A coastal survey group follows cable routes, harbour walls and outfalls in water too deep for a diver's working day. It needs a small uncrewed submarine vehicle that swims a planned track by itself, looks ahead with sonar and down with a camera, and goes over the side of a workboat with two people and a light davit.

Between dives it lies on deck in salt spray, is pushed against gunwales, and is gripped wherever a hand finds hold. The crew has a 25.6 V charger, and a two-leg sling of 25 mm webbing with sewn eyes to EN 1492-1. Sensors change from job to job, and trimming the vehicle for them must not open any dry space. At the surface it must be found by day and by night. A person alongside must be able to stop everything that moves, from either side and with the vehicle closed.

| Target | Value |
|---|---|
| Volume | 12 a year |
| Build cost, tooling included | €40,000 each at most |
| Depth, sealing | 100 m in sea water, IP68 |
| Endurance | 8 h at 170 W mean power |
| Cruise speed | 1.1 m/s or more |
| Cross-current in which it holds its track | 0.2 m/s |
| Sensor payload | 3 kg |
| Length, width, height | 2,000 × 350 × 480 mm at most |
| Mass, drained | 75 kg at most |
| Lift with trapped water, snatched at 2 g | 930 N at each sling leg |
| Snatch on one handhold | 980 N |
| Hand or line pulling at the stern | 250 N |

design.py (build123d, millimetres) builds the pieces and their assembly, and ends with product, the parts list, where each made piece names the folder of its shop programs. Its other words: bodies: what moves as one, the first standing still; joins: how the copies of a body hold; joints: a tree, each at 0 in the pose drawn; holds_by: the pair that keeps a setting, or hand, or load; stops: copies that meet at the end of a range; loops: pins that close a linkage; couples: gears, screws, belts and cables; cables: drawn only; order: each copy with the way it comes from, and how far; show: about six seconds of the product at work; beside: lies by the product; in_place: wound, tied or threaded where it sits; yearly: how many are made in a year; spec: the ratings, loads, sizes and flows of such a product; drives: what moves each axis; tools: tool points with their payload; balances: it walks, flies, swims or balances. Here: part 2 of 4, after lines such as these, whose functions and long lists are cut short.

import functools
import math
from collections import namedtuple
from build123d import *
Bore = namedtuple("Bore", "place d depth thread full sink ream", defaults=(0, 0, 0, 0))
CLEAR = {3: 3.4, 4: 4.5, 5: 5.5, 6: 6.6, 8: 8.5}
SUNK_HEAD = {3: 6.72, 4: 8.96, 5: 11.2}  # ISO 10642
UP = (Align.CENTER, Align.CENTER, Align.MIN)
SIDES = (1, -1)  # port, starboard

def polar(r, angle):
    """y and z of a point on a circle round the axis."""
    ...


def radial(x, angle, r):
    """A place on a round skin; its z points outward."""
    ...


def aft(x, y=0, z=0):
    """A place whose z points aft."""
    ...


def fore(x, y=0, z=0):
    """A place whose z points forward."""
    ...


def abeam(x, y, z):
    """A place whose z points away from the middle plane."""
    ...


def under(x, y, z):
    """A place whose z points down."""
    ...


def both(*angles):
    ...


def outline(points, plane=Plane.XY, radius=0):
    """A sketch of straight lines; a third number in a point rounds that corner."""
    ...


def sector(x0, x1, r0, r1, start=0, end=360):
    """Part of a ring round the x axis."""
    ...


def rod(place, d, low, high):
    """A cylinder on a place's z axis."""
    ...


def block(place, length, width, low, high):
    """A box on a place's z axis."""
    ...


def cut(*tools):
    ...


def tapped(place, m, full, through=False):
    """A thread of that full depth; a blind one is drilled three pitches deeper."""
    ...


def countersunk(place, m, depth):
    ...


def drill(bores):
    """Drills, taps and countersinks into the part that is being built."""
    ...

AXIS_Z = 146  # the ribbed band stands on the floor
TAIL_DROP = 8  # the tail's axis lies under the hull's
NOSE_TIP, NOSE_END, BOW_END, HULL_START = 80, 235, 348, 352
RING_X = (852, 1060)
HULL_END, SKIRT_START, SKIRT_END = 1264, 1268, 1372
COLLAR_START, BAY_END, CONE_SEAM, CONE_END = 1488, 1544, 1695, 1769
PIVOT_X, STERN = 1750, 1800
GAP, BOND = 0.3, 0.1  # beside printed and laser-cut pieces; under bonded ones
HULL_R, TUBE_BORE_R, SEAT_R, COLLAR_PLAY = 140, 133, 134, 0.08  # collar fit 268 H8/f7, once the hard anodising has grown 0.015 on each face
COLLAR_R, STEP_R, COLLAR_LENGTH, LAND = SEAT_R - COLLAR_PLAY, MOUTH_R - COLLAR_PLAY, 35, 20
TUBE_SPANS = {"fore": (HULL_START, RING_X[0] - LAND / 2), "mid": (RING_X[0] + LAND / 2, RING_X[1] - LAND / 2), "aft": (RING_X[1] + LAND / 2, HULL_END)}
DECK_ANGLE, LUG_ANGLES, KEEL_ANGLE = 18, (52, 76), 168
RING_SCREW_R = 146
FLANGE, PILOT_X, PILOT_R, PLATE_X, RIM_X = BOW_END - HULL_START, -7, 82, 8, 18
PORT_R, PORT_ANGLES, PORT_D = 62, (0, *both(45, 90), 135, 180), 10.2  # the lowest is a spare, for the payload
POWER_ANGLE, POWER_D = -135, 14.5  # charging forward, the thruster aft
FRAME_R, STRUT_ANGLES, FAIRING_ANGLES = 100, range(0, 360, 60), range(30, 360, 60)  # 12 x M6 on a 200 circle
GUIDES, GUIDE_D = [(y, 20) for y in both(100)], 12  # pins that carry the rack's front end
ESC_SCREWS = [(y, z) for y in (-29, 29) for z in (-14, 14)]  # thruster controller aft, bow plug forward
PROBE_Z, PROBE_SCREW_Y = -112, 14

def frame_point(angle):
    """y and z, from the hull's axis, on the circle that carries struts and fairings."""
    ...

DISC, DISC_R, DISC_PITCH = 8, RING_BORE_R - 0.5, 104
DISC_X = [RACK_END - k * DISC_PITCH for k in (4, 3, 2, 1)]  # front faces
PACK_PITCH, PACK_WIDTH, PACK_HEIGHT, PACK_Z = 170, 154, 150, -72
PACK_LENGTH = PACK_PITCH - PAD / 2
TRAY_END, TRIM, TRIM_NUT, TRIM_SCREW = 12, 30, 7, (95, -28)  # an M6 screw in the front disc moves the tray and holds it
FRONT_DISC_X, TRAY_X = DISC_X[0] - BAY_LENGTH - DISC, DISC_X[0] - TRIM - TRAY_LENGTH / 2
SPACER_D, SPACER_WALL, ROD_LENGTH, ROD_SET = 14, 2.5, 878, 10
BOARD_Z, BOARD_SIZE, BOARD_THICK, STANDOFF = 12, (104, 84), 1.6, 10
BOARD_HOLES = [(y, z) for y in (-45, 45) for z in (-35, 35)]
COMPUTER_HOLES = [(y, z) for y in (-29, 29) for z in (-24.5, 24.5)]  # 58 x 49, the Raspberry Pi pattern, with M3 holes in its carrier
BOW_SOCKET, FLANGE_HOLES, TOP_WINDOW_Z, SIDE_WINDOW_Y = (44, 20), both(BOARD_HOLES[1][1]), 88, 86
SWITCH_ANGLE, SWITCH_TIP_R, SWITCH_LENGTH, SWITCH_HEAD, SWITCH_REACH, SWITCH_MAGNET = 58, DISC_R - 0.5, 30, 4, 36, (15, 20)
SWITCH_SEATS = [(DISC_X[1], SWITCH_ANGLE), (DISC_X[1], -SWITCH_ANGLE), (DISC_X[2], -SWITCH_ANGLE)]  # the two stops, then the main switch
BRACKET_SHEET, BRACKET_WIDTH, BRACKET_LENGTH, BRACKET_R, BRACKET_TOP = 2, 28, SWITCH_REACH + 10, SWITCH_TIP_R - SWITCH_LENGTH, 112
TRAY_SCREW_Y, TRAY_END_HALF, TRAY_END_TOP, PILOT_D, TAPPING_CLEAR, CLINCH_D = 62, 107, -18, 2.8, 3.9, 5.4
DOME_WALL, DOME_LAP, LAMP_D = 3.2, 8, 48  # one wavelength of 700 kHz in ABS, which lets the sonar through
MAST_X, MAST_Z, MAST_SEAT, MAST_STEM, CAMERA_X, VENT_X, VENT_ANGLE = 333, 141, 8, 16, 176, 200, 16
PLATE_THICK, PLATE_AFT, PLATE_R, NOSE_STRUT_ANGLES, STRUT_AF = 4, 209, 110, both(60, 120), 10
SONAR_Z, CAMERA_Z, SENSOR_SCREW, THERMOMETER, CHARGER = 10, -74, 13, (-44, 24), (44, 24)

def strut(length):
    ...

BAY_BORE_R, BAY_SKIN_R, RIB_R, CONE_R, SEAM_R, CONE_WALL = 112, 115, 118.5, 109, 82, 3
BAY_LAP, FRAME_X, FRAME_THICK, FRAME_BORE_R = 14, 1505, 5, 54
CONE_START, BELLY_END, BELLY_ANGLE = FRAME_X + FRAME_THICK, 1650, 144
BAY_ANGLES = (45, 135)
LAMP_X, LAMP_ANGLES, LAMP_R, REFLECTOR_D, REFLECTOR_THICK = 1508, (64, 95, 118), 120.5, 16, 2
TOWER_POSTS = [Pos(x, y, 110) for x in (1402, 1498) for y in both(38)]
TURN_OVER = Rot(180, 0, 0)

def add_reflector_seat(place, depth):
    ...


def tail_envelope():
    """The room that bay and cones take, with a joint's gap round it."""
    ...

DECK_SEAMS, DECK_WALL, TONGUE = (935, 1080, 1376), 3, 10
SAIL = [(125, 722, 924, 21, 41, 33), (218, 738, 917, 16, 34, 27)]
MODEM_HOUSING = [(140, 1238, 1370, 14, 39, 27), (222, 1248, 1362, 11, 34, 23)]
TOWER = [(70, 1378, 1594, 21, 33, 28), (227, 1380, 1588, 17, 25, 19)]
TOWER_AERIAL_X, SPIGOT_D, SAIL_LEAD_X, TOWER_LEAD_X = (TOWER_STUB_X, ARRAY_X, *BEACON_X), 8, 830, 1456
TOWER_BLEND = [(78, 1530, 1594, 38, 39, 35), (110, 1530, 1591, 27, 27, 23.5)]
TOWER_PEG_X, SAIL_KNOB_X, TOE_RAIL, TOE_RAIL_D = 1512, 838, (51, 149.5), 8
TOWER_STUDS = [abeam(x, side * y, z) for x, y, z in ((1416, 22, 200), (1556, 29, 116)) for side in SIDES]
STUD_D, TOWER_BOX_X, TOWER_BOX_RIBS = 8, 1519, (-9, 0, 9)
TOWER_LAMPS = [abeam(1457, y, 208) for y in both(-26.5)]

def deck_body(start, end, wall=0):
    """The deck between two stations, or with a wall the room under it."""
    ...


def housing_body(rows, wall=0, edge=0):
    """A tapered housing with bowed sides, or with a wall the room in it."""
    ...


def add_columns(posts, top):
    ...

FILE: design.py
def make_tower():
    start, top = DECK_SEAMS[2], TOWER[1][0]
    with BuildPart() as panels:
        add([block(Pos(1488, y, 0), 92, 24, 146, 194) for y in both(30)])
        add([block(Pos(x, y, 0), 2, 24, 194, 224) for x in (1444, 1470, 1560) for y in both(30)])
        cut(housing_body(TOWER, 1.3))
    with BuildPart() as tower:
        add([housing_body(TOWER, edge=5), rod(Pos(TOWER_PEG_X, 0, top), 5, -1, 14)])
        cut(panels.part)
        for lamp in TOWER_LAMPS:
            add_reflector_seat(lamp, 3)
        add(deck_body(start, BAY_END))
        add(housing_body([(z, 1530, 1591, 26.5, 25, 21.5) for z in (202, 207)]))  # ledge
        add([housing_body(TOWER_BLEND), *(rod(stud, STUD_D, -2.5, 3) for stud in TOWER_STUDS)])
        add([block(Pos(TOWER_BOX_X, 0, 0), 26, 61, 134, 183), *(block(Pos(TOWER_BOX_X + x, 0, 0), 3, 64, 137, 180) for x in TOWER_BOX_RIBS)])  # ribbed boxes
        add([block(Pos(1514, 0, 0), 22, 55, 205, 211), block(Pos(BAY_END + 10, 0, 0), 22, 84, 80, 104)])  # plates under the roof, and the foot's lugs
        for y in both(50):  # air pipes along the deck
            add([rod(aft(1398, y, 115), 24, 0, 128), rod(aft(1398, y, 115), 28, 4, 12), rod(aft(1398, y, 115), 28, 70, 80), rod(aft(1398, y, 115), 28, 122, 130)])
        cut(deck_body(start - 1, BAY_END - DECK_WALL, DECK_WALL), housing_body(TOWER, DECK_WALL), tail_envelope().moved(Pos(0, 0, -TAIL_DROP)))
        add_columns(TOWER_POSTS, lambda post: 139 if post.position.X < 1450 else 126)
        cut(*(rod(Pos(x, 0, top), SPIGOT_D + 2 * GAP, -DECK_WALL, 0) for x in TOWER_AERIAL_X))
        cut(rod(Pos(1574, 0, top), 4, -DECK_WALL, 0))  # air hole
    return tower.part


# ---------------------------------------------------------------- fittings on the hull; z is the height over the hull's axis

BAND_WIDTH, BAND_START, RUNG_PITCH = 38, 27.5, 6
LUG_WIDTH, LUG_TOP, LUG_SPAN, LUG_SLOT, LUG_EDGE = 16, 158, 15.5, (30, 12), 1.5  # the slot takes the sewn eye of a 25 mm sling to EN 1492-1
LUG_BORES = [countersunk(radial(0, side * (LUG_ANGLES[1] - LUG_ANGLES[0]) / 2, RING_SCREW_R), 5, 8) for side in SIDES]
RAIL_X, RAIL_ANGLE, RAIL_THICK, RAIL_DEPTH, RAIL_EDGE, RAIL_TOP, SOLE = 412, 25, 12, 10, 2, 166, HULL_R + BOND
# Each rail stands on three pads that are bedded in epoxy, and is bolted from inside the tube with shoulder screws to ISO 7379.
# Under each pad an O-ring seals between the screw's shoulder and a reamed gland
RAIL_PAD, RAIL_SCREW_X, RAIL_RUN_OUT = (48, 16, 3), (11, 144, 206), 3
RAIL_M, RAIL_THREAD, RAIL_SHOULDER, RAIL_HOLE, RAIL_SEAL, RAIL_GLAND = 6, 11, (8, 10), 8.2, (8, 2), (11, 3)
RAIL_FOOT = SOLE + RAIL_PAD[2]
RAIL_BORES = [tapped(under(x, 0, RAIL_FOOT), RAIL_M, RAIL_THREAD, through=x == RAIL_SCREW_X[-1]) for x in RAIL_SCREW_X]
RAIL_SEATS = [radial(RAIL_X - HULL_START + x, a, HULL_R) for a in both(RAIL_ANGLE) for x in RAIL_SCREW_X]
RAIL_PORTS = [Bore(seat, RAIL_HOLE, 8) for seat in RAIL_SEATS]
PORTHOLE_X, PORTHOLE_ANGLE, PORTHOLE_D, BEZEL_X, BEZEL_ANGLE, BEZEL_SEAT = 653, 67, 30, 407, 37, 142
SKID_X, SKID_ANGLE, STRIP_LENGTH, STRIP_WIDTH, STRIP_THICK = 368, 135, 72, 5, 2
SKID_HEEL = (22, 142)  # x and z: the skid's slope ends in a step, not in a feather edge
STRIPS = [(715, 42), (1138, 72), (1212, 72)]
CLEAT_X, CLEAT_ANGLE, FAIRLEAD_X, FAIRLEAD_ANGLE = 1228, 43, 500, 14
CROSS_STRIP_X, CROSS_STRIP_ANGLE, CROSS_STRIP_SPAN, CROSS_STRIP_THICK = 1190, 53, 9, 3


def cut_to_hull():
    cut(rod(aft(-300), 2 * SOLE, 0, 600))


def make_band_half():
    half = BAND_WIDTH / 2
    with BuildPart() as band:
        add(sector(-half, half, SOLE, RING_SCREW_R, BAND_START, 179.9))
        cut(*(sector(3.5 - half, half - 3.5, HULL_R + 2.2, RING_SCREW_R + 1, a, a + 4) for a in range(30, 175, RUNG_PITCH)))
        add([rod(radial(0, a, HULL_R + 1), 15, 0, RING_SCREW_R - HULL_R - 1.1) for a in (*LUG_ANGLES, KEEL_ANGLE)])
        add(sector(-half - 22, half + 22, SOLE, HULL_R + 3, 71, 77))  # clamp ears
        add([rod(radial(x, 74, HULL_R + 2), 11, 0, 6) for x in both(half + 14)])
        drill([countersunk(radial(0, a, RING_SCREW_R), 5, 8) for a in (*LUG_ANGLES, KEEL_ANGLE)])
    return band.part


def lug_sketch():
    with BuildSketch(Plane.YZ) as side:
        Circle(RING_SCREW_R)
        add(outline([(-24, 140), (-19, LUG_TOP), (19, LUG_TOP), (24, 140)]))
        Circle(HULL_R, mode=Mode.SUBTRACT)
        add(outline([(0, 0), polar(2 * HULL_R, LUG_SPAN), polar(2 * HULL_R, -LUG_SPAN)]), mode=Mode.INTERSECT)
        fillet([v for v in side.vertices() if abs(v.X) < 25], 4)
        with Locations((0, HULL_R)):
            RectangleRounded(LUG_SLOT[0], 2 * LUG_SLOT[1], 3.5, mode=Mode.SUBTRACT)
    return side.sketch


def make_lifting_lug():
    """A bridge for a webbing sling. The two lugs bear the vehicle, just aft of its centre of mass; a light leg to the guard rails keeps it level."""
    with BuildPart() as lug:
        extrude(lug_sketch(), LUG_WIDTH / 2, both=True)
        sides = lug.faces().sort_by(Axis.X)
        fillet(sides[0].edges() + sides[-1].edges(), LUG_EDGE)
        drill(LUG_BORES)
    return lug.part


def rail_sketch(run_out=0):  # the posts are thickened to take their threads
    foot, bar = RAIL_FOOT - run_out, RAIL_TOP - RAIL_DEPTH
    return outline([(-6, foot), (-6, RAIL_FOOT + 2, 4), (12, RAIL_TOP, 9), (151, RAIL_TOP, 30), (230, RAIL_FOOT + 4.5, 3), (230, foot), (196, foot), (196, 147, 3.5),
                    (150, bar, 3.5), (150, foot), (138, foot), (138, bar, 5), (18, bar, 5), (18, foot)], Plane.XZ)


def make_guard_rail():
    """The rounding runs out through the soles, which bear with their full width."""
    with BuildPart() as rail:
        extrude(rail_sketch(RAIL_RUN_OUT), RAIL_THICK / 2, both=True)
        sides = rail.faces().sort_by(Axis.Y)
        fillet(sides[0].edges() + sides[-1].edges(), RAIL_EDGE)
        split(bisect_by=Plane.XY.offset(RAIL_FOOT))
        drill(RAIL_BORES)
    return rail.part


def make_rail_pad():
    with BuildPart() as pad:
        with BuildSketch(Plane.XY.offset(SOLE)):
            RectangleRounded(*RAIL_PAD[:2], 4)
            Circle(RAIL_HOLE / 2, mode=Mode.SUBTRACT)
        extrude(amount=RAIL_PAD[2])
    return pad.part


def bezel(d, rim):
    with BuildPart() as ring:
        revolve(outline([(0, 136), (d / 2 + rim + 1.5, 136), (d / 2 + rim, BEZEL_SEAT + 2.5), ((d + GAP) / 2, BEZEL_SEAT + 2.5),
                         ((d + GAP) / 2, BEZEL_SEAT), (0, BEZEL_SEAT)], Plane.XZ), Axis.Z)
        cut_to_hull()
    return ring.part


def make_porthole_bezel():
    return bezel(PORTHOLE_D, 5)


def make_bow_bezel():
    return bezel(REFLECTOR_D, 3)


def make_bow_skid():
    with BuildPart() as skid:
        extrude(outline([(-10, 138), (-28, 154, 2), (-2, 154, 6), SKID_HEEL, (SKID_HEEL[0], 138)], Plane.XZ), 7, both=True)
        cut_to_hull()
    return skid.part


def make_rubbing_strip():
    with BuildPart() as strip:
        with BuildSketch(Plane.XY.offset(SOLE)):
            SlotOverall(STRIP_LENGTH, STRIP_WIDTH)
        extrude(amount=STRIP_THICK)
    return strip.part


def make_cross_strip():
    return sector(-STRIP_WIDTH / 2, STRIP_WIDTH / 2, SOLE, SOLE + CROSS_STRIP_THICK, -CROSS_STRIP_SPAN, CROSS_STRIP_SPAN)


def make_magnet_target():
    """Its pocket holds the magnet over a switch."""
    with BuildPart() as target:
        with BuildSketch(Plane.XY.offset(HULL_R - 1)):
            RectangleRounded(24, 20, 3)
        extrude(amount=4.5)
        cut(rod(Pos(0, 0, HULL_R + 2), SWITCH_MAGNET[0] + 1, 0, 2))
        cut_to_hull()
    return target.part


def make_fairlead():
    with BuildPart() as fairlead:
        extrude(outline([(-12, 139), (3, 148, 2), (9, 148, 2), (9, 139)], Plane.XZ), 5, both=True)
        cut_to_hull()
    return fairlead.part


def make_cleat():
    with BuildPart() as cleat:
        with BuildSketch(Plane.XZ):
            add(outline([(-20, 139), (-15, 149.5, 3), (15, 149.5, 3), (20, 139)]))
            with Locations((0, 143.4)):
                SlotOverall(16, 3.6, mode=Mode.SUBTRACT)
        extrude(amount=4, both=True)
        cut_to_hull()
    return cleat.part


# ---------------------------------------------------------------- tail frame and gimbal

SWING = 15
GIMBAL_HALF, GIMBAL_R, GIMBAL_BORE_R, GIMBAL_FLAT, CARRIER_PAD = 8, 58, 50, 57, 48
BUSH_D, BUSH_LENGTH, BUSH_FLANGE, PIN_D, END_PLAY = 10, 5, 1, 8, 0.1
GIMBAL_PAD = CARRIER_PAD + END_PLAY + BUSH_FLANGE
FORK_Y, FORK_THICK, FORK_TIP, FORK_STEP, FORK_HALF, FORK_EYE_R = GIMBAL_FLAT + END_PLAY + BUSH_FLANGE, 12, BUSH_LENGTH, -50, 26, 9
ROOT_X = CONE_START - PIVOT_X  # the frame ring's aft face
FORK_SCREWS = [(FORK_Y + FORK_THICK / 2, z) for z in both(17)]
FORK_BORES = [tapped(fore(ROOT_X, y, z), 5, 13) for y, z in FORK_SCREWS]
PIN_M, PIN_THREAD, PIN_RELIEF, PIN_RELIEF_R = 5, GIMBAL_FLAT - GIMBAL_BORE_R, 1.3, 1.9
PIN_JOURNAL, PIN_HEAD, PIN_HEAD_D, PIN_SLOT = BUSH_LENGTH + BUSH_FLANGE + 2 * END_PLAY, 2.5, 9.6, 1.5
PIN_OUTSIDE = [(-PIN_THREAD, PIN_M / 2 - 0.5), (0.5 - PIN_THREAD, PIN_M / 2), (0, PIN_M / 2), (0, PIN_D / 2 - 0.32), (0.3, PIN_D / 2 - 0.02),
               (PIN_JOURNAL, PIN_D / 2 - 0.02), (PIN_JOURNAL, PIN_HEAD_D / 2), (PIN_JOURNAL + PIN_HEAD, PIN_HEAD_D / 2)]
EYE_HALF, EYE_PIN_D, EYE_M, EYE_R = 4, 6, 5, 6.5  # the actuators' eyes, on low-head shoulder screws 6 x 8
ACTUATOR_LENGTH, YAW_LENGTH = 120, 117.7  # pin to pin at neutral; the yaw actuator stands a little further in
PITCH_EYE, PITCH_SLANT = (-26, 53.5), 9  # x and z of the horn's pin; the actuator's slope
YAW_EYE, YAW_SLANT, YAW_Z = (-34, 31), -14, -40  # x and y of the horn's pin; the actuator's slope and height
PITCH_ANCHOR, YAW_ANCHOR = ((u - length * math.cos(math.radians(slant)), v + length * math.sin(math.radians(slant)))
                            for (u, v), slant, length in ((PITCH_EYE, PITCH_SLANT, ACTUATOR_LENGTH), (YAW_EYE, YAW_SLANT, YAW_LENGTH)))
HORN_THICK, ARM_THICK, ANCHOR_THICK, ARM_TOP = 10, 6, 8, YAW_Z - EYE_HALF
HORN_SCREWS = [(y, 52.3) for y in both(14)]
ARM_SCREWS = [(y, ARM_TOP - ARM_THICK / 2) for y in both(26.6)]
ANCHOR_ROOT, DOWEL = (60, 94), (3, 10)  # its milled root and two dowels aim the actuator at the horn
ANCHOR_SCREWS, ANCHOR_DOWELS = ([(EYE_HALF + ANCHOR_THICK / 2, z) for z in heights] for heights in ((70, 84), (63.5, 90.5)))
FRAME_BORES = [Bore(fore(0, *ANCHOR_DOWELS[0]), DOWEL[0] - 0.2, FRAME_THICK + 1, ream=DOWEL[0] + 0.02),  # the lower dowel locates
               Bore(fore(0, *ANCHOR_DOWELS[1]), DOWEL[0] + 0.2, FRAME_THICK + 1)]  # the upper one clocks, with room for the scatter of their distance
HORN_Z, HORN_ROOT, HORN_LUG = PITCH_EYE[1], 10, 6
HORN_BORES = [*(tapped(aft(-GIMBAL_HALF, y, z), 3, HORN_ROOT, True) for y, z in HORN_SCREWS),
              tapped(abeam(PITCH_EYE[0], EYE_HALF + HORN_LUG, PITCH_EYE[1]), EYE_M, HORN_LUG, True)]
ARM_ANODE = Pos(-36, -10, ARM_TOP)
ARM_BORES = [*(tapped(aft(-GIMBAL_HALF, y, z), 3, 10) for y, z in ARM_SCREWS), tapped(Pos(*YAW_ANCHOR, ARM_TOP), EYE_M, ARM_THICK, True),
             tapped(ARM_ANODE, 3, ARM_THICK, True)]
ANCHOR_BORES = [*(tapped(fore(ROOT_X, y, z), 4, 9) for y, z in ANCHOR_SCREWS),
                *(Bore(fore(ROOT_X, y, z), DOWEL[0] - 0.2, 7, ream=DOWEL[0] - 0.02) for y, z in ANCHOR_DOWELS),
                tapped(abeam(PITCH_ANCHOR[0], EYE_HALF + ANCHOR_THICK, PITCH_ANCHOR[1]), EYE_M, ANCHOR_THICK, True)]
GIMBAL_BORES = [
    *(tapped(abeam(0, y, 0), PIN_M, PIN_THREAD, True) for y in both(GIMBAL_FLAT)),
    *(Bore(radial(0, a, GIMBAL_FLAT), BUSH_D - 0.2, 12, ream=BUSH_D) for a in (0, 180)),
]
HUB_R, NOSE_R, STRUT_HALF, HUB_SCREW_R, COUNTERBORE = 21, 12, 5.5, 16.5, 3.5
MOTOR_ANGLES, DUCT_ANGLES = range(45, 360, 90), range(0, 360, 90)
CARRIER_BORES = [tapped(radial(0, a, CARRIER_PAD), PIN_M, 9) for a in (0, 180)]
CARRIER_TAPS = [tapped(aft(GIMBAL_HALF, *polar(HUB_SCREW_R, a)), 3, 8.5) for a in DUCT_ANGLES]
YAW_THICK, CROSSBAR_HALF, YAW_ROOT, YAW_STOP = 8, 12, 14, 16  # the yaw horn lies edge on to the water; its heel meets the gimbal ring at that angle
YAW_HORN_Z = YAW_Z + EYE_HALF + YAW_THICK / 2
YAW_SCREWS = [(y, YAW_HORN_Z) for y in both(8)]
YAW_HORN_BORES = [*(tapped(aft(-GIMBAL_HALF, y, z), 3, 10) for y, z in YAW_SCREWS), tapped(under(*YAW_EYE, YAW_Z + EYE_HALF), EYE_M, YAW_THICK, True)]
TAIL_WEIGHT_Z, COMPENSATOR_Y = -65, 88  # on the frame ring's front face
LIMBER_D, LIMBER_R, LIMBER_ANGLES = 8, 101.5, both(9, 171)  # the tail cone's air leaves by the ring's upper holes, its water by the lower


def make_tail_strut():
    return strut(FRAME_X - SKIRT_START)


def make_frame_ring():
    with BuildPart() as ring:
        with BuildSketch(Plane.YZ):
            Circle(BAY_BORE_R - 1.5)
            Circle(FRAME_BORE_R, mode=Mode.SUBTRACT)
            for a in both(45, 135):
                with Locations(polar(74, a)):
                    SlotOverall(62, 26, rotation=a, mode=Mode.SUBTRACT)
            with Locations(*(polar(LIMBER_R, a) for a in LIMBER_ANGLES)):
                Circle(LIMBER_D / 2, mode=Mode.SUBTRACT)
            for points, m in (([polar(FRAME_R, a) for a in STRUT_ANGLES], 6), ([polar(FRAME_R, a) for a in both(*BAY_ANGLES)], 4),
                              ([(side * y, z) for y, z in FORK_SCREWS for side in SIDES], 5), (ANCHOR_SCREWS, 4),
                              ([(0, TAIL_WEIGHT_Z), (COMPENSATOR_Y, 0)], 8)):
                with Locations(*points):
                    Circle(CLEAR[m] / 2, mode=Mode.SUBTRACT)
        extrude(amount=FRAME_THICK)
        drill(FRAME_BORES)
    return ring.part


def fork_sketch():
    with BuildSketch(Plane.XZ.offset(-FORK_Y)) as sketch:
        with BuildLine():
            Polyline((0, FORK_EYE_R), (ROOT_X + 30, FORK_HALF), (ROOT_X, FORK_HALF), (ROOT_X, -FORK_HALF), (ROOT_X + 30, -FORK_HALF), (0, -FORK_EYE_R))
            ThreePointArc((0, -FORK_EYE_R), (FORK_EYE_R, 0), (0, FORK_EYE_R))
        make_face()
    return sketch.sketch


def make_fork_arm():
    with BuildPart() as arm:
        extrude(fork_sketch(), FORK_THICK, dir=(0, 1, 0))
        cut(block(abeam(0, FORK_Y, 0), -2 * FORK_STEP, 2 * FORK_HALF, FORK_TIP, FORK_THICK))
        cut(rod(abeam(0, FORK_Y, 0), BUSH_D, 0, FORK_TIP))
        drill(FORK_BORES)
    return arm.part


def gimbal_sketch():
    with BuildSketch(Plane.YZ.offset(-GIMBAL_HALF)) as sketch:
        Circle(GIMBAL_R)
        Rectangle(2 * GIMBAL_FLAT, 2 * GIMBAL_FLAT, mode=Mode.INTERSECT)
        with BuildSketch(mode=Mode.SUBTRACT) as bore:
            Circle(GIMBAL_BORE_R)
            Rectangle(3 * GIMBAL_R, 2 * GIMBAL_PAD, mode=Mode.INTERSECT)
            fillet([v for v in bore.vertices() if abs(v.Y) > 1], 10)
    return sketch.sketch


def make_gimbal_ring():
    with BuildPart() as ring:
        extrude(gimbal_sketch(), 2 * GIMBAL_HALF)
        cut(*(rod(aft(0, y, z), CLEAR[3], -GIMBAL_HALF, GIMBAL_HALF) for y, z in HORN_SCREWS + ARM_SCREWS))
        drill(GIMBAL_BORES)
    return ring.part


def carrier_sketch():
    with BuildSketch(Plane.YZ.offset(-GIMBAL_HALF)) as sketch:
        Circle(HUB_R)
        Rectangle(2 * STRUT_HALF, 2 * CARRIER_PAD)
        with Locations((0, YAW_HORN_Z)):
            RectangleRounded(2 * CROSSBAR_HALF, YAW_THICK, 1)
        fillet([v for v in sketch.vertices() if math.isclose(abs(v.X), STRUT_HALF) and abs(v.Y) < CARRIER_PAD - 1], 3.2)
        Circle(NOSE_R + 0.02, mode=Mode.SUBTRACT)
    return sketch.sketch


def make_motor_carrier():
    with BuildPart() as carrier:
        extrude(carrier_sketch(), 2 * GIMBAL_HALF)
        for a in MOTOR_ANGLES:
            seat = aft(GIMBAL_HALF, *polar(HUB_SCREW_R, a))
            cut(rod(seat, CLEAR[3], -2 * GIMBAL_HALF, 0), rod(seat, 6, -COUNTERBORE, 0))
        cut(*(rod(aft(0, y, z), CLEAR[3], -GIMBAL_HALF, GIMBAL_HALF) for y, z in YAW_SCREWS))
        drill(CARRIER_BORES + CARRIER_TAPS)
    return carrier.part


def make_gimbal_pin():
    with BuildPart() as pin:
        top = PIN_OUTSIDE[-1][0]
        revolve(outline([(0, -PIN_THREAD), *((r, z) for z, r in PIN_OUTSIDE), (0, top)], Plane.XZ), Axis.Z)
        revolve(outline([(PIN_RELIEF_R, -PIN_RELIEF), (4, -PIN_RELIEF), (4, 0), (PIN_RELIEF_R, 0)], Plane.XZ), Axis.Z, mode=Mode.SUBTRACT)
        cut(block(Pos(0, 0, top), 2 * PIN_HEAD_D, PIN_SLOT, -1.2, 0))
    return pin.part


def make_pitch_horn():
    x, lug, root, side = -GIMBAL_HALF, PITCH_EYE[0] - EYE_R, -GIMBAL_HALF - HORN_ROOT, EYE_HALF + HORN_LUG
    with BuildPart() as horn:
        extrude(outline([(x, -18), (x, 18), (root, 18, 1), (root, side), (lug, side, 1), (lug, EYE_HALF), (root, EYE_HALF, 1),
                         (root, -18, 1)], Plane.XY.offset(HORN_Z)), HORN_THICK / 2, both=True)
        drill(HORN_BORES)
    return horn.part


def anchor_sketch():
    (x, z), (low, high) = PITCH_ANCHOR, ANCHOR_ROOT
    return outline([(ROOT_X, low), (x + 6, z - 6, 5), (x + 6, z + 6, 5), (ROOT_X + 16, high, 20), (ROOT_X, high)], Plane.XZ.offset(-EYE_HALF))


def make_pitch_anchor():
    with BuildPart() as anchor:
        extrude(anchor_sketch(), ANCHOR_THICK, dir=(0, 1, 0))
        drill(ANCHOR_BORES)
    return anchor.part


def make_yaw_arm():
    x, (tip, y) = -GIMBAL_HALF, YAW_ANCHOR
    with BuildPart() as arm:
        extrude(outline([(x, 31.5), (x - 14, 31.5, 3), (-40, 4, 12), (-90, -1, 30), (tip + 6, -11, 3), (tip + 6, y + 6, 5), (tip - 6, y + 6, 5),
                         (tip - 6, -10, 8), (tip + 4, -21, 8), (-90, -15, 30), (-45, -18, 20), (x - 14, -31.5, 3), (x, -31.5), (x, -22), (x - 8, -16, 5),
                         (x - 8, 16, 5), (x, 22)], Plane.XY.offset(ARM_TOP - ARM_THICK)), ARM_THICK)
        drill(ARM_BORES)
    return arm.part


def make_yaw_horn():
    x, (tip, y), stop = -GIMBAL_HALF, YAW_EYE, math.radians(YAW_STOP)
    heel = lambda reach: (x / math.cos(stop) - reach * math.tan(stop), reach)
    with BuildPart() as horn:
        extrude(outline([(x, -CROSSBAR_HALF), (x, CROSSBAR_HALF), (*heel(18), 6), (*heel(41), 1), (tip - EYE_R, y + EYE_R, 6), (tip - EYE_R, y - 3, 6),
                         (x - YAW_ROOT, 5, 6), (x - YAW_ROOT, -CROSSBAR_HALF, 3)], Plane.XY.offset(YAW_HORN_Z - YAW_THICK / 2)), YAW_THICK)
        drill(YAW_HORN_BORES)
    return horn.part


# ---------------------------------------------------------------- thruster

# The motor pod is full of oil, which a compensator keeps 0.3 bar above the sea: its seal bears only that, and when worn lets oil out
POD_R, POD_MOUTH, POD_WAIST, POD_SHOULDER, POD_END = 29, -88.5, -28, -GIMBAL_HALF, 18
STATOR_R, STATOR_X, WINDING, ROTOR_R, ROTOR_BORE_R = 25, (-64, -30), 6, 14.5, 6
BEARING_R, BEARING_WIDTH, SHAFT_R, BEARING_X = 11, 6, 5, (-77, -21)  # front faces
SPRING_GAP, SEAL_WIDTH, SEAL_R = 0.6, 7, 9.5  # one shaft seal 10 x 19 x 7 to DIN 3760, its spring toward the oil
SHIELD_BACK, SHIELD_RIM, SHIELD_FRONT, SHIELD_BOSS_R, SHIELD_SEAT_R = BEARING_X[0] + BEARING_WIDTH, 3, -80, 13, STATOR_R + 0.5
POD_STEP_X, POD_STEP_R, FIT = POD_MOUTH + 7, SHIELD_SEAT_R + 0.5, 0.05  # the cap's seal passes the screw holes in this wider mouth
AFT_SEAT = BEARING_X[1] + BEARING_WIDTH + SPRING_GAP
POD_OUTSIDE = [(POD_MOUTH, POD_R - 0.5), (POD_MOUTH + 0.5, POD_R), (POD_WAIST, POD_R), (POD_SHOULDER, HUB_R), (POD_SHOULDER, NOSE_R),
               (POD_END - 0.5, NOSE_R), (POD_END, NOSE_R - 0.5)]
POD_ROOM = [(POD_MOUTH, POD_STEP_R + 0.3), (POD_MOUTH + 1, POD_STEP_R), (POD_STEP_X + 0.3, POD_STEP_R), (POD_STEP_X + 2.1, SHIELD_SEAT_R),
            (SHIELD_BACK, SHIELD_SEAT_R), (SHIELD_BACK, STATOR_R + 0.02), (STATOR_X[1], STATOR_R + 0.02), (STATOR_X[1], 23.7), (-23, 23.7),
            (-23, BEARING_R + 0.5), (-22.5, BEARING_R), (AFT_SEAT, BEARING_R), (AFT_SEAT, 8)]
SEAL_X = POD_END - 1 - SEAL_WIDTH  # its front face
POD_SEAL_SEAT = [(SEAL_X, 8), (SEAL_X, SEAL_R), (POD_END - 1, SEAL_R), (POD_END, SEAL_R + 0.3)]
CAP_FRONT, CAP_BACK, CAP_R, CAP_SCREW_X, CAP_ANGLES = -109, SHIELD_BACK - SHIELD_RIM, SHIELD_SEAT_R - 0.02, POD_MOUTH + 4.5, (0, 120, 240)
SHIELD_ROOM = [(SHIELD_BACK, BEARING_R + 0.5), (SHIELD_BACK - 0.5, BEARING_R), (BEARING_X[0], BEARING_R), (BEARING_X[0], 9)]
PHASE_R, PHASE_ANGLES = 17.5, (210, 270, 330)
SHIELD_BORES = [Bore(aft(SHIELD_BACK, *polar(PHASE_R, a)), 4, SHIELD_RIM + 1, sink=4.8) for a in PHASE_ANGLES]
CAP_GROOVE = (CAP_BACK - 4.2, 2.65, SHIELD_SEAT_R - 1.55)  # x, width, root radius, for a 2 mm cord
CAP_OUTSIDE = [(CAP_FRONT, 22), (POD_MOUTH - 5.5, 25), (POD_MOUTH - 1, POD_R), (POD_MOUTH, POD_R), (POD_MOUTH, POD_STEP_R - FIT),
               (POD_STEP_X - 0.3, POD_STEP_R - FIT), (POD_STEP_X + 0.2, CAP_R), (CAP_BACK - 1, CAP_R), (CAP_BACK, CAP_R - 0.4)]
CAP_WALL = 8
CAP_ROOM = [(CAP_BACK, 20), (CAP_BACK - 4.5, 20), (CAP_SCREW_X, 15), (CAP_FRONT + CAP_WALL, 15)]  # for the phases' bullet plugs and their slack
GLAND_Y, NIPPLE_Y, BLEED, POD_ANODE_ANGLE = -7, 12, (5, 11.5), 50
POD_BORES = [*(tapped(aft(POD_SHOULDER, *polar(HUB_SCREW_R, a)), 3, 8.5) for a in MOTOR_ANGLES),
             *(countersunk(radial(CAP_SCREW_X, a, POD_R), 3, 4) for a in CAP_ANGLES), Bore(radial(CAP_SCREW_X, POD_ANODE_ANGLE, POD_R), CLEAR[3], 4)]
CAP_BORES = [*(tapped(radial(CAP_SCREW_X, a, POD_STEP_R - FIT), 3, 6) for a in (*CAP_ANGLES, POD_ANODE_ANGLE)),
             *(tapped(fore(CAP_FRONT, y, z), m, CAP_WALL, True) for y, z, m in ((GLAND_Y, 0, 14), (NIPPLE_Y, 0, 5), (*BLEED, 4)))]
HUB_START, HUB_END, HUB_WEB, DRIVE_R, FLAT_R, MAGNET = 24, 42, 3, 4.5, 3.5, (6, 3)  # the seal's lip passes over the thinner end untouched
FLAT_START, SHAFT_END = HUB_START - 0.5, HUB_END - HUB_WEB
JOURNAL_R, ROTOR_SEAT_R, TRACK_R = SHAFT_R + 0.005, ROTOR_BORE_R + 0.015, SHAFT_R - 0.02  # ground: two press fits, and the seal's track
SHAFT_OUTSIDE = [(BEARING_X[0], SHAFT_R - 0.5), (BEARING_X[0] + 0.5, JOURNAL_R), (SHIELD_BACK, JOURNAL_R), (SHIELD_BACK, ROTOR_BORE_R - 0.3),
                 (SHIELD_BACK + 1, ROTOR_SEAT_R), (STATOR_X[1], ROTOR_SEAT_R), (STATOR_X[1], 6.75), (BEARING_X[1], 6.75), (BEARING_X[1], JOURNAL_R),
                 (BEARING_X[1] + 7, JOURNAL_R), (BEARING_X[1] + 8, TRACK_R), (POD_END + 2, TRACK_R), (POD_END + 4, DRIVE_R), (SHAFT_END - 1, DRIVE_R),
                 (SHAFT_END, DRIVE_R - 0.4)]
CHROME, CHROME_X = 0.08, (SEAL_X - 3, POD_END + 2)  # the seal's track is sunk by this much, filled with hard chrome and ground to size
SHAFT_BORES = [tapped(aft(SHAFT_END), 4, 9)._replace(sink=4.8)]
FLAT_ANGLES = (0, 120, 240)

# Duct and propeller
DUCT_BORE_R, DUCT_R, TAIL_RING_R, DUCT_MOUTH, DUCT_END, DUCT_SEAT = 42, 45, 63, -7, STERN - PIVOT_X, 13
BELL_R = 47.5  # the rounded mouth, which swings inside the gimbal ring
VANES, VANE_SKEW = 8, -10  # they swirl the water against the right-handed propeller and take up its torque
BLADES, PROPELLER_R, PROPELLER_PITCH, PROPELLER_HUB_R = 5, 40.5, 90, 14
BLADE_ROWS = [(12, 19, 4), (22, 25, 3), (32, 32, 2.2), (42, 36, 1.8)]  # radius, chord, thickness


def make_motor_pod():
    with BuildPart() as pod:
        revolve(outline([*POD_OUTSIDE, *POD_SEAL_SEAT[::-1], *POD_ROOM[::-1]]), Axis.X)
        drill(POD_BORES)
    return pod.part


def make_bearing_shield():
    with BuildPart() as shield:
        revolve(outline([(SHIELD_FRONT, SHIELD_ROOM[-1][1]), (SHIELD_FRONT, SHIELD_BOSS_R), (CAP_BACK, SHIELD_BOSS_R), (CAP_BACK, CAP_R),
                         (SHIELD_BACK, CAP_R), *SHIELD_ROOM]), Axis.X)
        drill(SHIELD_BORES)
    return shield.part


def make_motor_cap():
    x, width, root = CAP_GROOVE
    with BuildPart() as cap:
        revolve(outline([(CAP_FRONT, 0), *CAP_OUTSIDE, *CAP_ROOM, (CAP_ROOM[-1][0], 0)]), Axis.X)
        cut(sector(x, x + width, root, POD_R))
        drill(CAP_BORES)
    return cap.part


def make_propeller_shaft():
    with BuildPart() as shaft:
        revolve(outline([(BEARING_X[0], 0), *SHAFT_OUTSIDE, (SHAFT_END, 0)]), Axis.X)
        cut(*(block(radial(SHAFT_END, a, FLAT_R), 2 * (SHAFT_END - FLAT_START), 10, 0, 2) for a in FLAT_ANGLES))
        cut(rod(aft(BEARING_X[0]), MAGNET[0] + 0.1, 0, MAGNET[1]))
        drill(SHAFT_BORES)
    return shaft.part

def make_duct():
    back = DUCT_END - 8
    with BuildPart() as duct:
        revolve(outline([(DUCT_MOUTH, DUCT_BORE_R, 4.4), (DUCT_MOUTH, BELL_R, 1), (DUCT_MOUTH + 3, BELL_R, 3), (4, DUCT_R, 10), (back, DUCT_R, 3),
                         (back, TAIL_RING_R - 3), (back + 2, TAIL_RING_R, 2), (DUCT_END, TAIL_RING_R, 2.5), (DUCT_END, DUCT_BORE_R, 3)]), Axis.X)
        cut(sector(DUCT_END - 1, DUCT_END, DUCT_BORE_R + 5, DUCT_BORE_R + 7.5))  # sets off the ring round the outlet
        for a in range(15, 360, 30):  # ribs on the neck
            extrude(outline([(26, DUCT_R - 1), (26, 50.5), (29, 50.5), (37, DUCT_R + 0.5), (37, DUCT_R - 1)], Plane.XZ.rotated((a, 0, 0))), 3, both=True)
        cut(block(Pos(GIMBAL_HALF - 10 + GAP, 0, 0), 20, 2 * (STRUT_HALF + GAP), -GIMBAL_R, GIMBAL_R))  # notches for the carrier's struts
        add([block(radial(16, 22.5 + k * 360 / VANES, 0) * Rot(0, 0, VANE_SKEW), 11, 3.5, NOSE_R + 2, DUCT_BORE_R + 1) for k in range(VANES)])
        revolve(outline([(GIMBAL_HALF, NOSE_R + 0.2), (GIMBAL_HALF, HUB_R), (GIMBAL_HALF + 2, HUB_R, 8), (HUB_START - 2, PROPELLER_HUB_R + 2),
                         (HUB_START - 2, 7), (POD_END + GAP, 7), (POD_END + GAP, NOSE_R + 0.2)]), Axis.X)
        for a in DUCT_ANGLES:
            seat = aft(DUCT_SEAT, *polar(HUB_SCREW_R, a))
            cut(rod(seat, CLEAR[3], -6, 0), rod(seat, 6.2, 0, 12), block(radial(DUCT_SEAT + 6, a, HUB_SCREW_R), 12, 6.2, 0, 6))
    return duct.part


def make_propeller():
    middle = (HUB_START + HUB_END) / 2
    with BuildPart() as blade:
        for r, chord, thick in BLADE_ROWS:
            with BuildSketch(Plane.XY.offset(r)), Locations((middle, 0)):
                SlotOverall(chord, thick, rotation=90 + math.degrees(math.atan(PROPELLER_PITCH / (2 * math.pi * r))))
        loft()
        add(rod(aft(HUB_START), 2 * PROPELLER_R, -5, 30), mode=Mode.INTERSECT)
    with BuildPart() as socket:  # a web closes it, so the propeller goes on one way only
        add(rod(aft(HUB_START), 2 * DRIVE_R + 0.2, 0, SHAFT_END - HUB_START))
        cut(*(block(radial(middle, a, FLAT_R + 0.1), 30, 10, 0, 2) for a in FLAT_ANGLES))
    with BuildPart() as propeller:
        revolve(outline([(HUB_START, 0), (HUB_START, PROPELLER_HUB_R + 1), (HUB_END + 1, PROPELLER_HUB_R), (DUCT_END - 2, 9), (DUCT_END - 2, 6.3),
                         (HUB_END, 6.3), (HUB_END, 0)]), Axis.X)
        add([blade.part.rotate(Axis.X, k * 360 / BLADES) for k in range(BLADES)])
        cut(socket.part, rod(aft(SHAFT_END), CLEAR[4], 0, HUB_WEB))
    return propeller.part


# ---------------------------------------------------------------- trim weights

# Stainless weights on three bolts in the flooded ends set lift and trim with the hull shut. Each weighs 0.45 kg in water, a shim 0.036.
# They leave the compass alone, and their powder coat spares the anodes.
# As drawn the vehicle is empty, in sea water. Seven come off the nose for 3 kg of payload; for fresh water, the eighth, the shims and two at the tail.
WEIGHT_D, WEIGHT_BORE, WEIGHT, SHIM, WEIGHT_BOLT, STEM_NUT = 58, 9, 25, 2, 130, 4
STACKS = [(4, 0), (4, 0), (4, 4)]  # weights and shims on the two bolts in the nose, and the one in the tail


def trim_disc(thick):
    with BuildPart() as disc:
        with BuildSketch():
            Circle(WEIGHT_D / 2)
            Circle(WEIGHT_BORE / 2, mode=Mode.SUBTRACT)
        extrude(amount=thick)
    return disc.part


def make_trim_weight():
    return trim_disc(WEIGHT)


def make_trim_shim():
    return trim_disc(SHIM)


# ---------------------------------------------------------------- bought parts

CAP_HEAD = {3: (5.5, 3), 4: (7, 4), 5: (8.5, 5), 6: (10, 6)}
PORT_STEM, PORT_NOSE, GLAND_NOSE, PORT_SEAL, POWER_SEAL, WASHER = 22, 36, 20, (12, 1.5), (16, 1.5), 1.6
M8_WASHER, ANODE = (8.4, 16), RING_SCREW_R - HULL_R
RAIL_WASHER_R = math.sqrt(TUBE_BORE_R ** 2 - (M8_WASHER[1] / 2) ** 2)  # where its rim meets the tube's bore
ESC_SIZE, FLANGE_THICK, CONTACTOR_HEIGHT, FUSE_HEIGHT = (46, 36, 20), 3, 46, 26
PLUG_HEIGHT, PLUG_TONGUE = 24, (36, 12)
JUNCTION_HEIGHT, MODEM_HEIGHT, WET_SOCKET = 20, 58, 8
SPIGOT, AERIAL_STEM, AERIAL_SOCKET, AERIAL_SEAL, SEAL_DEPTH = 9, 17, 7, (6.4, 1), 6.5  # an O-ring on each aerial's spigot seals in its socket, under the roof
PACK_SOCKET, PACK_SOCKET_HALF = (-50, -90, 10), 14
STROKE = (-11.5, 14.7)  # in and out from neutral; its ends stop the pitch, and the yaw one way, just short of 16 degrees
YAW_STROKE = (round(STROKE[0] + ACTUATOR_LENGTH - YAW_LENGTH, 1), 11.6)  # out, the yaw horn's heel ends it
GLAND_STEM, NIPPLE_NOSE, COMPENSATOR_STEM, SMALL_ANODE, LEAD_OFFSET, CASE_START = 7, 12, 11, 5, 8.5, 10
HOSE_D, BARB_D, BARB, OIL_WAY = 6, 4.5, 8, 2.5  # polyurethane hose 6 x 4, with an ear clip on each barb
LEAD_D, LEAD_TIE_X, LEAD_TIE_ANGLE, LEAD_TIE_SPAN = 9, 1376, 120, 12.5  # the thruster's lead is tied to a strut, so nothing pulls on its plug


def spun(points):
    """A small round part from its half section (radius, z)."""
    with BuildPart() as part:
        revolve(outline(points, Plane.XZ), Axis.Z)
    return part.part


def hexagon(across, low, high):
    with BuildPart() as prism:
        with BuildSketch(Plane.XY.offset(low)):
            RegularPolygon(across / 2, 6, major_radius=False)
        extrude(amount=high - low)
    return prism.part


def screw(m, length, head, key, top):
    with BuildPart() as part:
        add(spun([(0, -length), (0.4 * m, -length), (m / 2, 0.1 * m - length), *head, (0, top)]))
        cut(hexagon(key, top - 0.4 * m, top))
    return part.part


def cap_screw(m, length):
    d, high = CAP_HEAD[m]
    return screw(m, length, [(m / 2, 0), (d / 2, 0), (d / 2, 0.9 * high), (0.45 * d, high)], m - 1 + (m == 3) / 2, high)


def button_screw(m, length):
    return screw(m, length, [(m / 2, 0), (0.95 * m, 0), (0.95 * m, 0.08 * m), (0.85 * m, 0.22 * m), (0.4 * m, 0.55 * m)], m / 2 + 0.5, 0.55 * m)


def sunk_screw(m, length):
    return screw(m, length, [(m / 2, (m - SUNK_HEAD[m]) / 2), (SUNK_HEAD[m] / 2, 0)], m / 2 + 0.5, 0)


def make_tapping_screw():
    with BuildPart() as part:
        add(spun([(0, -13), (0.35, -13), (1.75, -10.2), (1.75, 0), (3.3, 0), (3.3, 1.7), (2.25, 2.9), (0, 2.9)]))
        cut(block(Pos(0, 0, 2.9), 3.4, 0.8, -1.5, 0), block(Pos(0, 0, 2.9), 0.8, 3.4, -1.5, 0))
    return part.part


def hexagon_bolt(m, across, high, length):
    with BuildPart() as part:
        add([hexagon(across, 0, high), spun([(0, -length), (0.4 * m, -length), (m / 2, 0.1 * m - length), (m / 2, 0), (0, 0)])])
    return part.part


def make_guide_pin():
    with BuildPart() as part:
        add([hexagon(13, 0, 5), spun([(0, -ROD_SET), (4, -ROD_SET), (4, 0), (GUIDE_D / 2, 0), (GUIDE_D / 2, 30), (2, 40), (0, 40)])])
    return part.part


def make_clinch_nut():
    return spun([(2, -0.9), (CLINCH_D / 2, -0.9), (CLINCH_D / 2, 0), (3.95, 0), (3.95, 2), (2, 2)])


def make_edge_grommet():
    return spun([(FRAME_BORE_R + r, z) for r, z in ((-1.5, -1.5), (3.5, -1.5), (3.5, 0), (0, 0), (0, FRAME_THICK), (3.5, FRAME_THICK),
                                                   (3.5, FRAME_THICK + 1.5), (-1.5, FRAME_THICK + 1.5))])


def make_shoulder_screw():
    shoulder = EYE_PIN_D / 2 - 0.01
    return screw(EYE_M, 2 * EYE_HALF + 6, [(EYE_M / 2, -2 * EYE_HALF), (shoulder, -2 * EYE_HALF), (shoulder, 0), (5, 0), (5, 2.5), (4.5, 3)], 3, 3)


def make_rail_screw():
    shoulder, length = RAIL_SHOULDER[0] / 2 - 0.01, RAIL_SHOULDER[1]
    return screw(RAIL_M, length + RAIL_THREAD, [(RAIL_M / 2, -length), (shoulder - 0.4, -length), (shoulder, 0.8 - length), (shoulder, 0), (6.5, 0), (6.5, 5), (6, 5.5)],
                 4, 5.5)


def threaded_rod(m, length):
    return spun([(0, -length), (m / 2, -length), (m / 2, 0), (0, 0)])


def sleeve(bore, outside, low, high):
    return spun([(bore / 2, low), (outside / 2, low), (outside / 2, high), (bore / 2, high)])


def nut(m, across, high, collar=0):
    with BuildPart() as part:
        add(hexagon(across, 0, high))
        if collar:
            add(rod(Pos(0, 0, high), across - 1, 0, collar))
        cut(rod(Pos(), m, 0, high + collar))
    return part.part


def o_ring(bore, cord):
    with BuildPart() as ring:
        Torus((bore + cord) / 2, cord / 2)
    return ring.part


def make_standoff():
    with BuildPart() as part:
        add([hexagon(5.5, 0, STANDOFF), rod(Pos(), 3, -6, 0)])
        cut(rod(Pos(0, 0, STANDOFF), 3, -6, 0))
    return part.part


def port_fitting(d, height, stem=PORT_STEM, m=10):
    """A threaded fitting with a face seal under its head."""
    with BuildPart() as part:
        add([hexagon(m + 8, 0, 7), rod(Pos(), d, 7, height), rod(Pos(), m, -stem, 0)])
        cut(sleeve(m + 1.8, m + 6, 0, 1.15))
    return part.part


def make_hose_nipple():
    with BuildPart() as part:
        add([hexagon(8, 0, NIPPLE_NOSE - BARB), rod(Pos(), BARB_D, 0, NIPPLE_NOSE), rod(Pos(), 5, -5, 0)])
        cut(rod(Pos(), OIL_WAY, -5, NIPPLE_NOSE))
    return part.part


def make_compensator():
    """Its hollow stem ends in a barb like the pod's; the fill valve is in its free end."""
    tip = -COMPENSATOR_STEM - BARB
    return spun([(0, 4), (OIL_WAY / 2, 4), (OIL_WAY / 2, tip), (BARB_D / 2, tip), (BARB_D / 2, -COMPENSATOR_STEM), (4, -COMPENSATOR_STEM), (4, 0), (14, 0),
                 (14, 56, 2), (4, 56), (4, 64), (0, 64)])


def make_lead_tie():
    """One loop lies round the strut, the other round the lead."""
    strut_eye, lead_eye, band, half = aft(0), aft(0, 0, -LEAD_TIE_SPAN), 1.8, 3.8
    with BuildPart() as tie:
        add([hexagon(STRUT_AF + 2 * band, -half, half).moved(strut_eye), rod(lead_eye, LEAD_D + 2 * band, -half, half)])
        cut(hexagon(STRUT_AF, -half, half).moved(strut_eye), rod(lead_eye, LEAD_D, -half, half))
    return tie.part


def bulkhead_unit(*bodies):
    with BuildPart() as part:
        add(list(bodies))
        Box(ESC_SIZE[0] + 20, ESC_SIZE[1], FLANGE_THICK, align=UP)
        cut(*(rod(Pos(y, z), CLEAR[3], 0, FLANGE_THICK) for y, z in ESC_SCREWS))
    return part.part


def make_thruster_controller():
    return bulkhead_unit(Box(*ESC_SIZE, align=UP))


def make_bow_plug():
    return bulkhead_unit(Box(*ESC_SIZE[:2], PLUG_HEIGHT, align=UP), block(Pos(0, 0, PLUG_HEIGHT), *PLUG_TONGUE, 0, 10))


def make_bow_socket():
    """It takes the plug's tongue 7 deep, with 3 to spare at both ends."""
    with BuildPart() as part:
        Box(82, 24, FLANGE_THICK, align=UP)
        add(block(Pos(), *BOW_SOCKET, -DISC, 4))
        cut(block(Pos(), *(size + 2 * GAP for size in PLUG_TONGUE), -6, 4), *(rod(Pos(y, 0), CLEAR[3], 0, FLANGE_THICK) for y in FLANGE_HOLES))
    return part.part


def flanged_unit(body):
    with BuildPart() as part:
        Box(24, 82, FLANGE_THICK, align=UP)
        add(body)
        cut(*(rod(Pos(0, z), CLEAR[3], 0, FLANGE_THICK) for z in FLANGE_HOLES))
    return part.part


def make_computer():
    with BuildPart() as part:
        Box(86, 57, BOARD_THICK, align=UP)
        add([block(Pos(0, 20, BOARD_THICK), 46, 17, 0, 15), block(Pos(0, -8, BOARD_THICK), 30, 24, 0, 8), block(Pos(37, -6, BOARD_THICK), 10, 22, 0, 8)])
        cut(*(rod(Pos(y, z), 3.2, 0, BOARD_THICK) for y, z in COMPUTER_HOLES))
    return part.part


def make_magnetic_switch():
    with BuildPart() as part:
        add([hexagon(11, 0, SWITCH_HEAD), rod(Pos(), 8, -SWITCH_LENGTH, 0)])
    return part.part


def make_leak_probe():
    """Its arm reaches over the bulkhead's collar, and holds the sponge on the floor of the tube."""
    floor = 0.5 - TUBE_BORE_R - PROBE_Z
    with BuildPart() as part:
        Box(38, 10, FLANGE_THICK, align=UP)
        extrude(outline([(0, 0), (-11, 0), (-11, 18), (floor, 18), (floor, 24), (-8, 24), (-8, FLANGE_THICK), (0, FLANGE_THICK)], Plane.YZ), 5, both=True)
        cut(*(rod(Pos(y, 0), CLEAR[3], 0, FLANGE_THICK) for y in both(PROBE_SCREW_Y)))
    return part.part


def make_battery_pack():
    with BuildPart() as pack:
        with Locations((0, 0, PACK_Z)):
            Box(PACK_LENGTH, PACK_WIDTH, PACK_HEIGHT, align=UP)
        fillet(pack.edges().filter_by(Axis.X), 5)
        add(block(Pos(*PACK_SOCKET), 2 * PACK_SOCKET_HALF, -2 * PACK_SOCKET[1] - PACK_WIDTH, -10, 10))
    return pack.part


def nose_sensor(body, z):
    """A sensor with a foot that is screwed to the sensor plate, and a plug that passes through it."""
    face = PLATE_AFT - PLATE_THICK
    with BuildPart() as part:
        add([body, block(fore(face, 0, z), 36, 24, 0, 32), rod(aft(face, 0, z), 10, 0, 10)])
        cut(*(rod(aft(face, y, z), 4, -10, 0) for y in both(SENSOR_SCREW)))
    return part.part


def make_sonar():
    """It hangs head down, level with the middle of its window."""
    return nose_sensor(spun([(0, -48), (28, -48, 12), (28, 34), (0, 34)]).moved(Pos(152, 0, SONAR_Z)), SONAR_Z)


def make_camera():
    return nose_sensor(spun([(0, -46), (LAMP_D / 2, -46, 2), (LAMP_D / 2, -34), (19, -30), (19, 22), (0, 22)]).moved(Pos(CAMERA_X, 0, CAMERA_Z)), CAMERA_Z)


def make_temperature_probe():
    with BuildPart() as part:
        add([hexagon(13, 0, 6), rod(Pos(), 5, 6, 36), rod(Pos(), 8, -14, 0)])
    return part.part


def aerial(shape):
    spigot, root = SPIGOT_D / 2 - 0.02, AERIAL_SEAL[0] / 2
    groove = [(spigot, -SEAL_DEPTH - 0.7), (root, -SEAL_DEPTH - 0.7), (root, 0.7 - SEAL_DEPTH), (spigot, 0.7 - SEAL_DEPTH)]
    return spun([(0, -AERIAL_STEM), (3, -AERIAL_STEM), (3, -SPIGOT), (spigot, -SPIGOT), *groove, (spigot, 0), *shape, (0, shape[-1][1])])


def make_bow_mast():
    with BuildPart() as mast:
        add(spun([(0, -MAST_STEM), (4, -MAST_STEM), (4, 0), (7, 0), (7, 4), (5, 6), (5, 52, 1.5), (0, 52)]))
        add(spun([(0, 26), (3, 32), (2, 106), (0, 106)]).moved(Pos(-4.5, 0, 0)))  # the whip stands ahead of its stub
    return mast.part


def make_aerial_array():
    with BuildPart() as part:
        add([aerial([(6, 0), (6, 5), (3, 5), (3, 38)]), block(Pos(0, 0, 2), 46, 7, 0, 4), rod(aft(0, 0, 28), 4, -19, 19)])
        add([spun([(0, 3), (2.8, 3), (2.8, 29), (4, 30), (4, 38, 2), (0, 38)]).moved(Pos(x, 0, 0)) for x in both(19)])
    return part.part


def junction(first, last, holes, width, lead):
    """A potted unit under a housing's roof, into whose sockets the aerials are screwed. Its own lead plugs in from below."""
    with BuildPart() as part:
        add([block(Pos((first + last) / 2, 0, 0), last - first, width, -JUNCTION_HEIGHT, 0), rod(Pos(lead, 0, -JUNCTION_HEIGHT), 11, -WET_SOCKET, 0)])
        cut(*(rod(Pos(x, 0, 0), d, -depth, 0) for x in holes for d, depth in ((6, AERIAL_STEM - 1), (SPIGOT_D, AERIAL_SOCKET))))
    return part.part


def make_acoustic_modem():
    return spun([(0, -MODEM_HEIGHT), (5.5, -MODEM_HEIGHT), (5.5, WET_SOCKET - MODEM_HEIGHT), (20, WET_SOCKET - MODEM_HEIGHT), (20, 0), (8, 0), (8, 8), (0, 8)])


def make_actuator_case():
    piston = ACTUATOR_LENGTH - 52
    with BuildPart() as case:
        Cylinder(EYE_R, 2 * EYE_HALF - 0.2)
        add([block(Pos(6, 0, 0), 12, 9, 0.1 - EYE_HALF, EYE_HALF - 0.1), rod(aft(CASE_START), 24, 0, 48), rod(aft(CASE_START), 16, 48, 86)])
        cut(rod(aft(piston), 12.2, STROKE[0] - 2, STROKE[1] + 2), rod(aft(piston), 8.1, 0, 40), rod(Pos(), EYE_PIN_D + 0.03, -5, 5))
    return case.part


def make_actuator_rod():
    with BuildPart() as ram:
        add([rod(Pos(ACTUATOR_LENGTH, 0, 0), 2 * EYE_R, 0.1 - EYE_HALF, EYE_HALF - 0.1), rod(aft(ACTUATOR_LENGTH - 52), 12, -2, 2),
             rod(aft(ACTUATOR_LENGTH - 52), 8, 0, 44), block(Pos(ACTUATOR_LENGTH - 5, 0, 0), 8, 7, -3, 3)])
        cut(rod(Pos(ACTUATOR_LENGTH, 0, 0), EYE_PIN_D + 0.03, -5, 5))
    return ram.part


def make_stator():
    x0, x1 = STATOR_X
    return spun([(16.5, x0 - WINDING), (23, x0 - WINDING), (23, x0), (STATOR_R, x0), (STATOR_R, x1), (23, x1), (23, x1 + WINDING), (16.5, x1 + WINDING),
                 (16.5, x1), (ROTOR_R + 0.5, x1), (ROTOR_R + 0.5, x0), (16.5, x0)])


def make_inner_ring():
    """With the band in which its balls run."""
    return spun([(SHAFT_R, 0), (6.9, 0), (6.9, 1.5), (9, 1.5), (9, 4.5), (6.9, 4.5), (6.9, BEARING_WIDTH), (SHAFT_R, BEARING_WIDTH)])


def make_outer_ring():
    return spun([(8.5, 0), (BEARING_R, 0), (BEARING_R, BEARING_WIDTH), (8.5, BEARING_WIDTH), (8.5, 4.52), (9.02, 4.52), (9.02, 1.48), (8.5, 1.48)])


def make_bush():
    return spun([(PIN_D / 2 + 0.02, BUSH_FLANGE), (7.5, BUSH_FLANGE), (7.5, 0), (BUSH_D / 2, 0), (BUSH_D / 2, -BUSH_LENGTH), (PIN_D / 2 + 0.02, -BUSH_LENGTH)])


def make_shaft_seal():
    lip = SHAFT_R - 0.15
    return spun([(lip, 2), (6.5, 0.8), (6.5, 0), (SEAL_R, 0), (SEAL_R, SEAL_WIDTH), (6.5, SEAL_WIDTH), (lip, 4)])


def make_anode():
    with BuildPart() as anode:
        add(spun([(0, -ANODE), (9, -ANODE), (8, 0), (0, 0)]))
        drill([countersunk(Pos(), 5, 8)])
    return anode.part


def make_small_anode():
    with BuildPart() as anode:
        add(spun([(0, 0), (6, 0), (5.5, SMALL_ANODE), (0, SMALL_ANODE)]))
        drill([countersunk(Pos(0, 0, SMALL_ANODE), 3, SMALL_ANODE + 1)])
    return anode.part


# ---------------------------------------------------------------- where the copies stand

HULL = Pos(0, 0, AXIS_Z)
TAIL = HULL * Pos(0, 0, -TAIL_DROP)
PIVOT = TAIL * Pos(PIVOT_X, 0, 0)
ABOUT = Rot(0, 0, 180)
RINGS = [HULL * Pos(x, 0, 0) for x in RING_X]
BULKHEADS = [HULL * Pos(HULL_START, 0, 0), HULL * Pos(HULL_END, 0, 0) * ABOUT]
TUBES = {which: HULL * Pos(span[0], 0, 0) for which, span in TUBE_SPANS.items()}
COLLARS = [BULKHEADS[0], *(ring * turn * Pos(LAND / 2, 0, 0) for ring in RINGS for turn in (ABOUT, Pos())), BULKHEADS[1]]
TRAY = HULL * Pos(TRAY_X, 0, 0)
ROOFS = [Pos(0, 0, rows[1][0]) for rows in (SAIL, MODEM_HOUSING, TOWER)]
BOARD_FACES = [HULL * aft(x + DISC, 0, BOARD_Z) for x in DISC_X]
COMPUTER_FACE = HULL * fore(DISC_X[2], 0, BOARD_Z)
PLUG_FACE, ESC_FACE = (bulkhead * aft(PLATE_X) for bulkhead in BULKHEADS)
SOCKET_FACE, CHARGER_FACE = HULL * fore(FRONT_DISC_X), HULL * fore(PLATE_AFT - PLATE_THICK, *CHARGER)
TRIM_SEAT = HULL * fore(FRONT_DISC_X, *TRIM_SCREW)
FORKS = [PIVOT, PIVOT * TURN_OVER]
PITCH_ACTUATOR = PIVOT * Pos(PITCH_ANCHOR[0], 0, PITCH_ANCHOR[1]) * Rot(90, 0, -PITCH_SLANT)
YAW_ACTUATOR = PIVOT * Pos(*YAW_ANCHOR, YAW_Z) * Rot(0, 0, -YAW_SLANT)
RAMS = [PITCH_ACTUATOR, YAW_ACTUATOR * Pos(YAW_LENGTH - ACTUATOR_LENGTH, 0, 0)]
COMPENSATOR = TAIL * fore(FRAME_X, COMPENSATOR_Y, 0)
MAGNET_PLACE = Pos(DISC_X[2], HULL_R - SWITCH_MAGNET[0], 0)  # the operator's magnet stands by the starboard side
LEAD_TIE = TAIL * radial(LEAD_TIE_X, LEAD_TIE_ANGLE, FRAME_R)
ANODES = [*(RINGS[0] * radial(0, a, RING_SCREW_R) for a in both(KEEL_ANGLE)), *(bulkhead * fore(PILOT_X - ANODE) for bulkhead in BULKHEADS)]
RAILS = [HULL * radial(RAIL_X, a, 0) for a in both(RAIL_ANGLE)]
RAIL_PADS = [rail * Pos(x, 0, 0) for rail in RAILS for x in RAIL_SCREW_X]
SMALL_ANODES = [PIVOT * radial(CAP_SCREW_X, POD_ANODE_ANGLE, POD_R), PIVOT * ARM_ANODE]


def port(end, angle):
    """A bulkhead's port, seen from outside: end 0 is forward, 1 aft."""
    return HULL * (aft(HULL_END - PILOT_X, *polar(PORT_R, angle)) if end else fore(HULL_START + PILOT_X, *polar(PORT_R, angle)))


def on_hull(x, angle):
    return [HULL * radial(x, a, 0) for a in both(angle)]


def on_frame(face, x, angles):
    return [HULL * face(x, *frame_point(a)) for a in angles]


ALL_PORTS = [bulkhead * fore(PILOT_X, *polar(PORT_R, a)) for bulkhead in BULKHEADS for a in PORT_ANGLES]
POWER_PORTS = [port(0, POWER_ANGLE), port(1, -POWER_ANGLE)]
GLAND = PIVOT * fore(CAP_FRONT, GLAND_Y, 0)
STANDOFFS = [*(face * Pos(y, z) for face in BOARD_FACES[1:] for y, z in BOARD_HOLES), *(COMPUTER_FACE * Pos(y, z) for y, z in COMPUTER_HOLES)]
LEAK_PROBES = [bulkhead * aft(RIM_X, 0, PROBE_Z) for bulkhead in BULKHEADS]
BRACKETS = [HULL * radial(x, a, 0) for x, a in SWITCH_SEATS]
SWITCHES = [bracket * under(-SWITCH_REACH, 0, BRACKET_R) for bracket in BRACKETS]
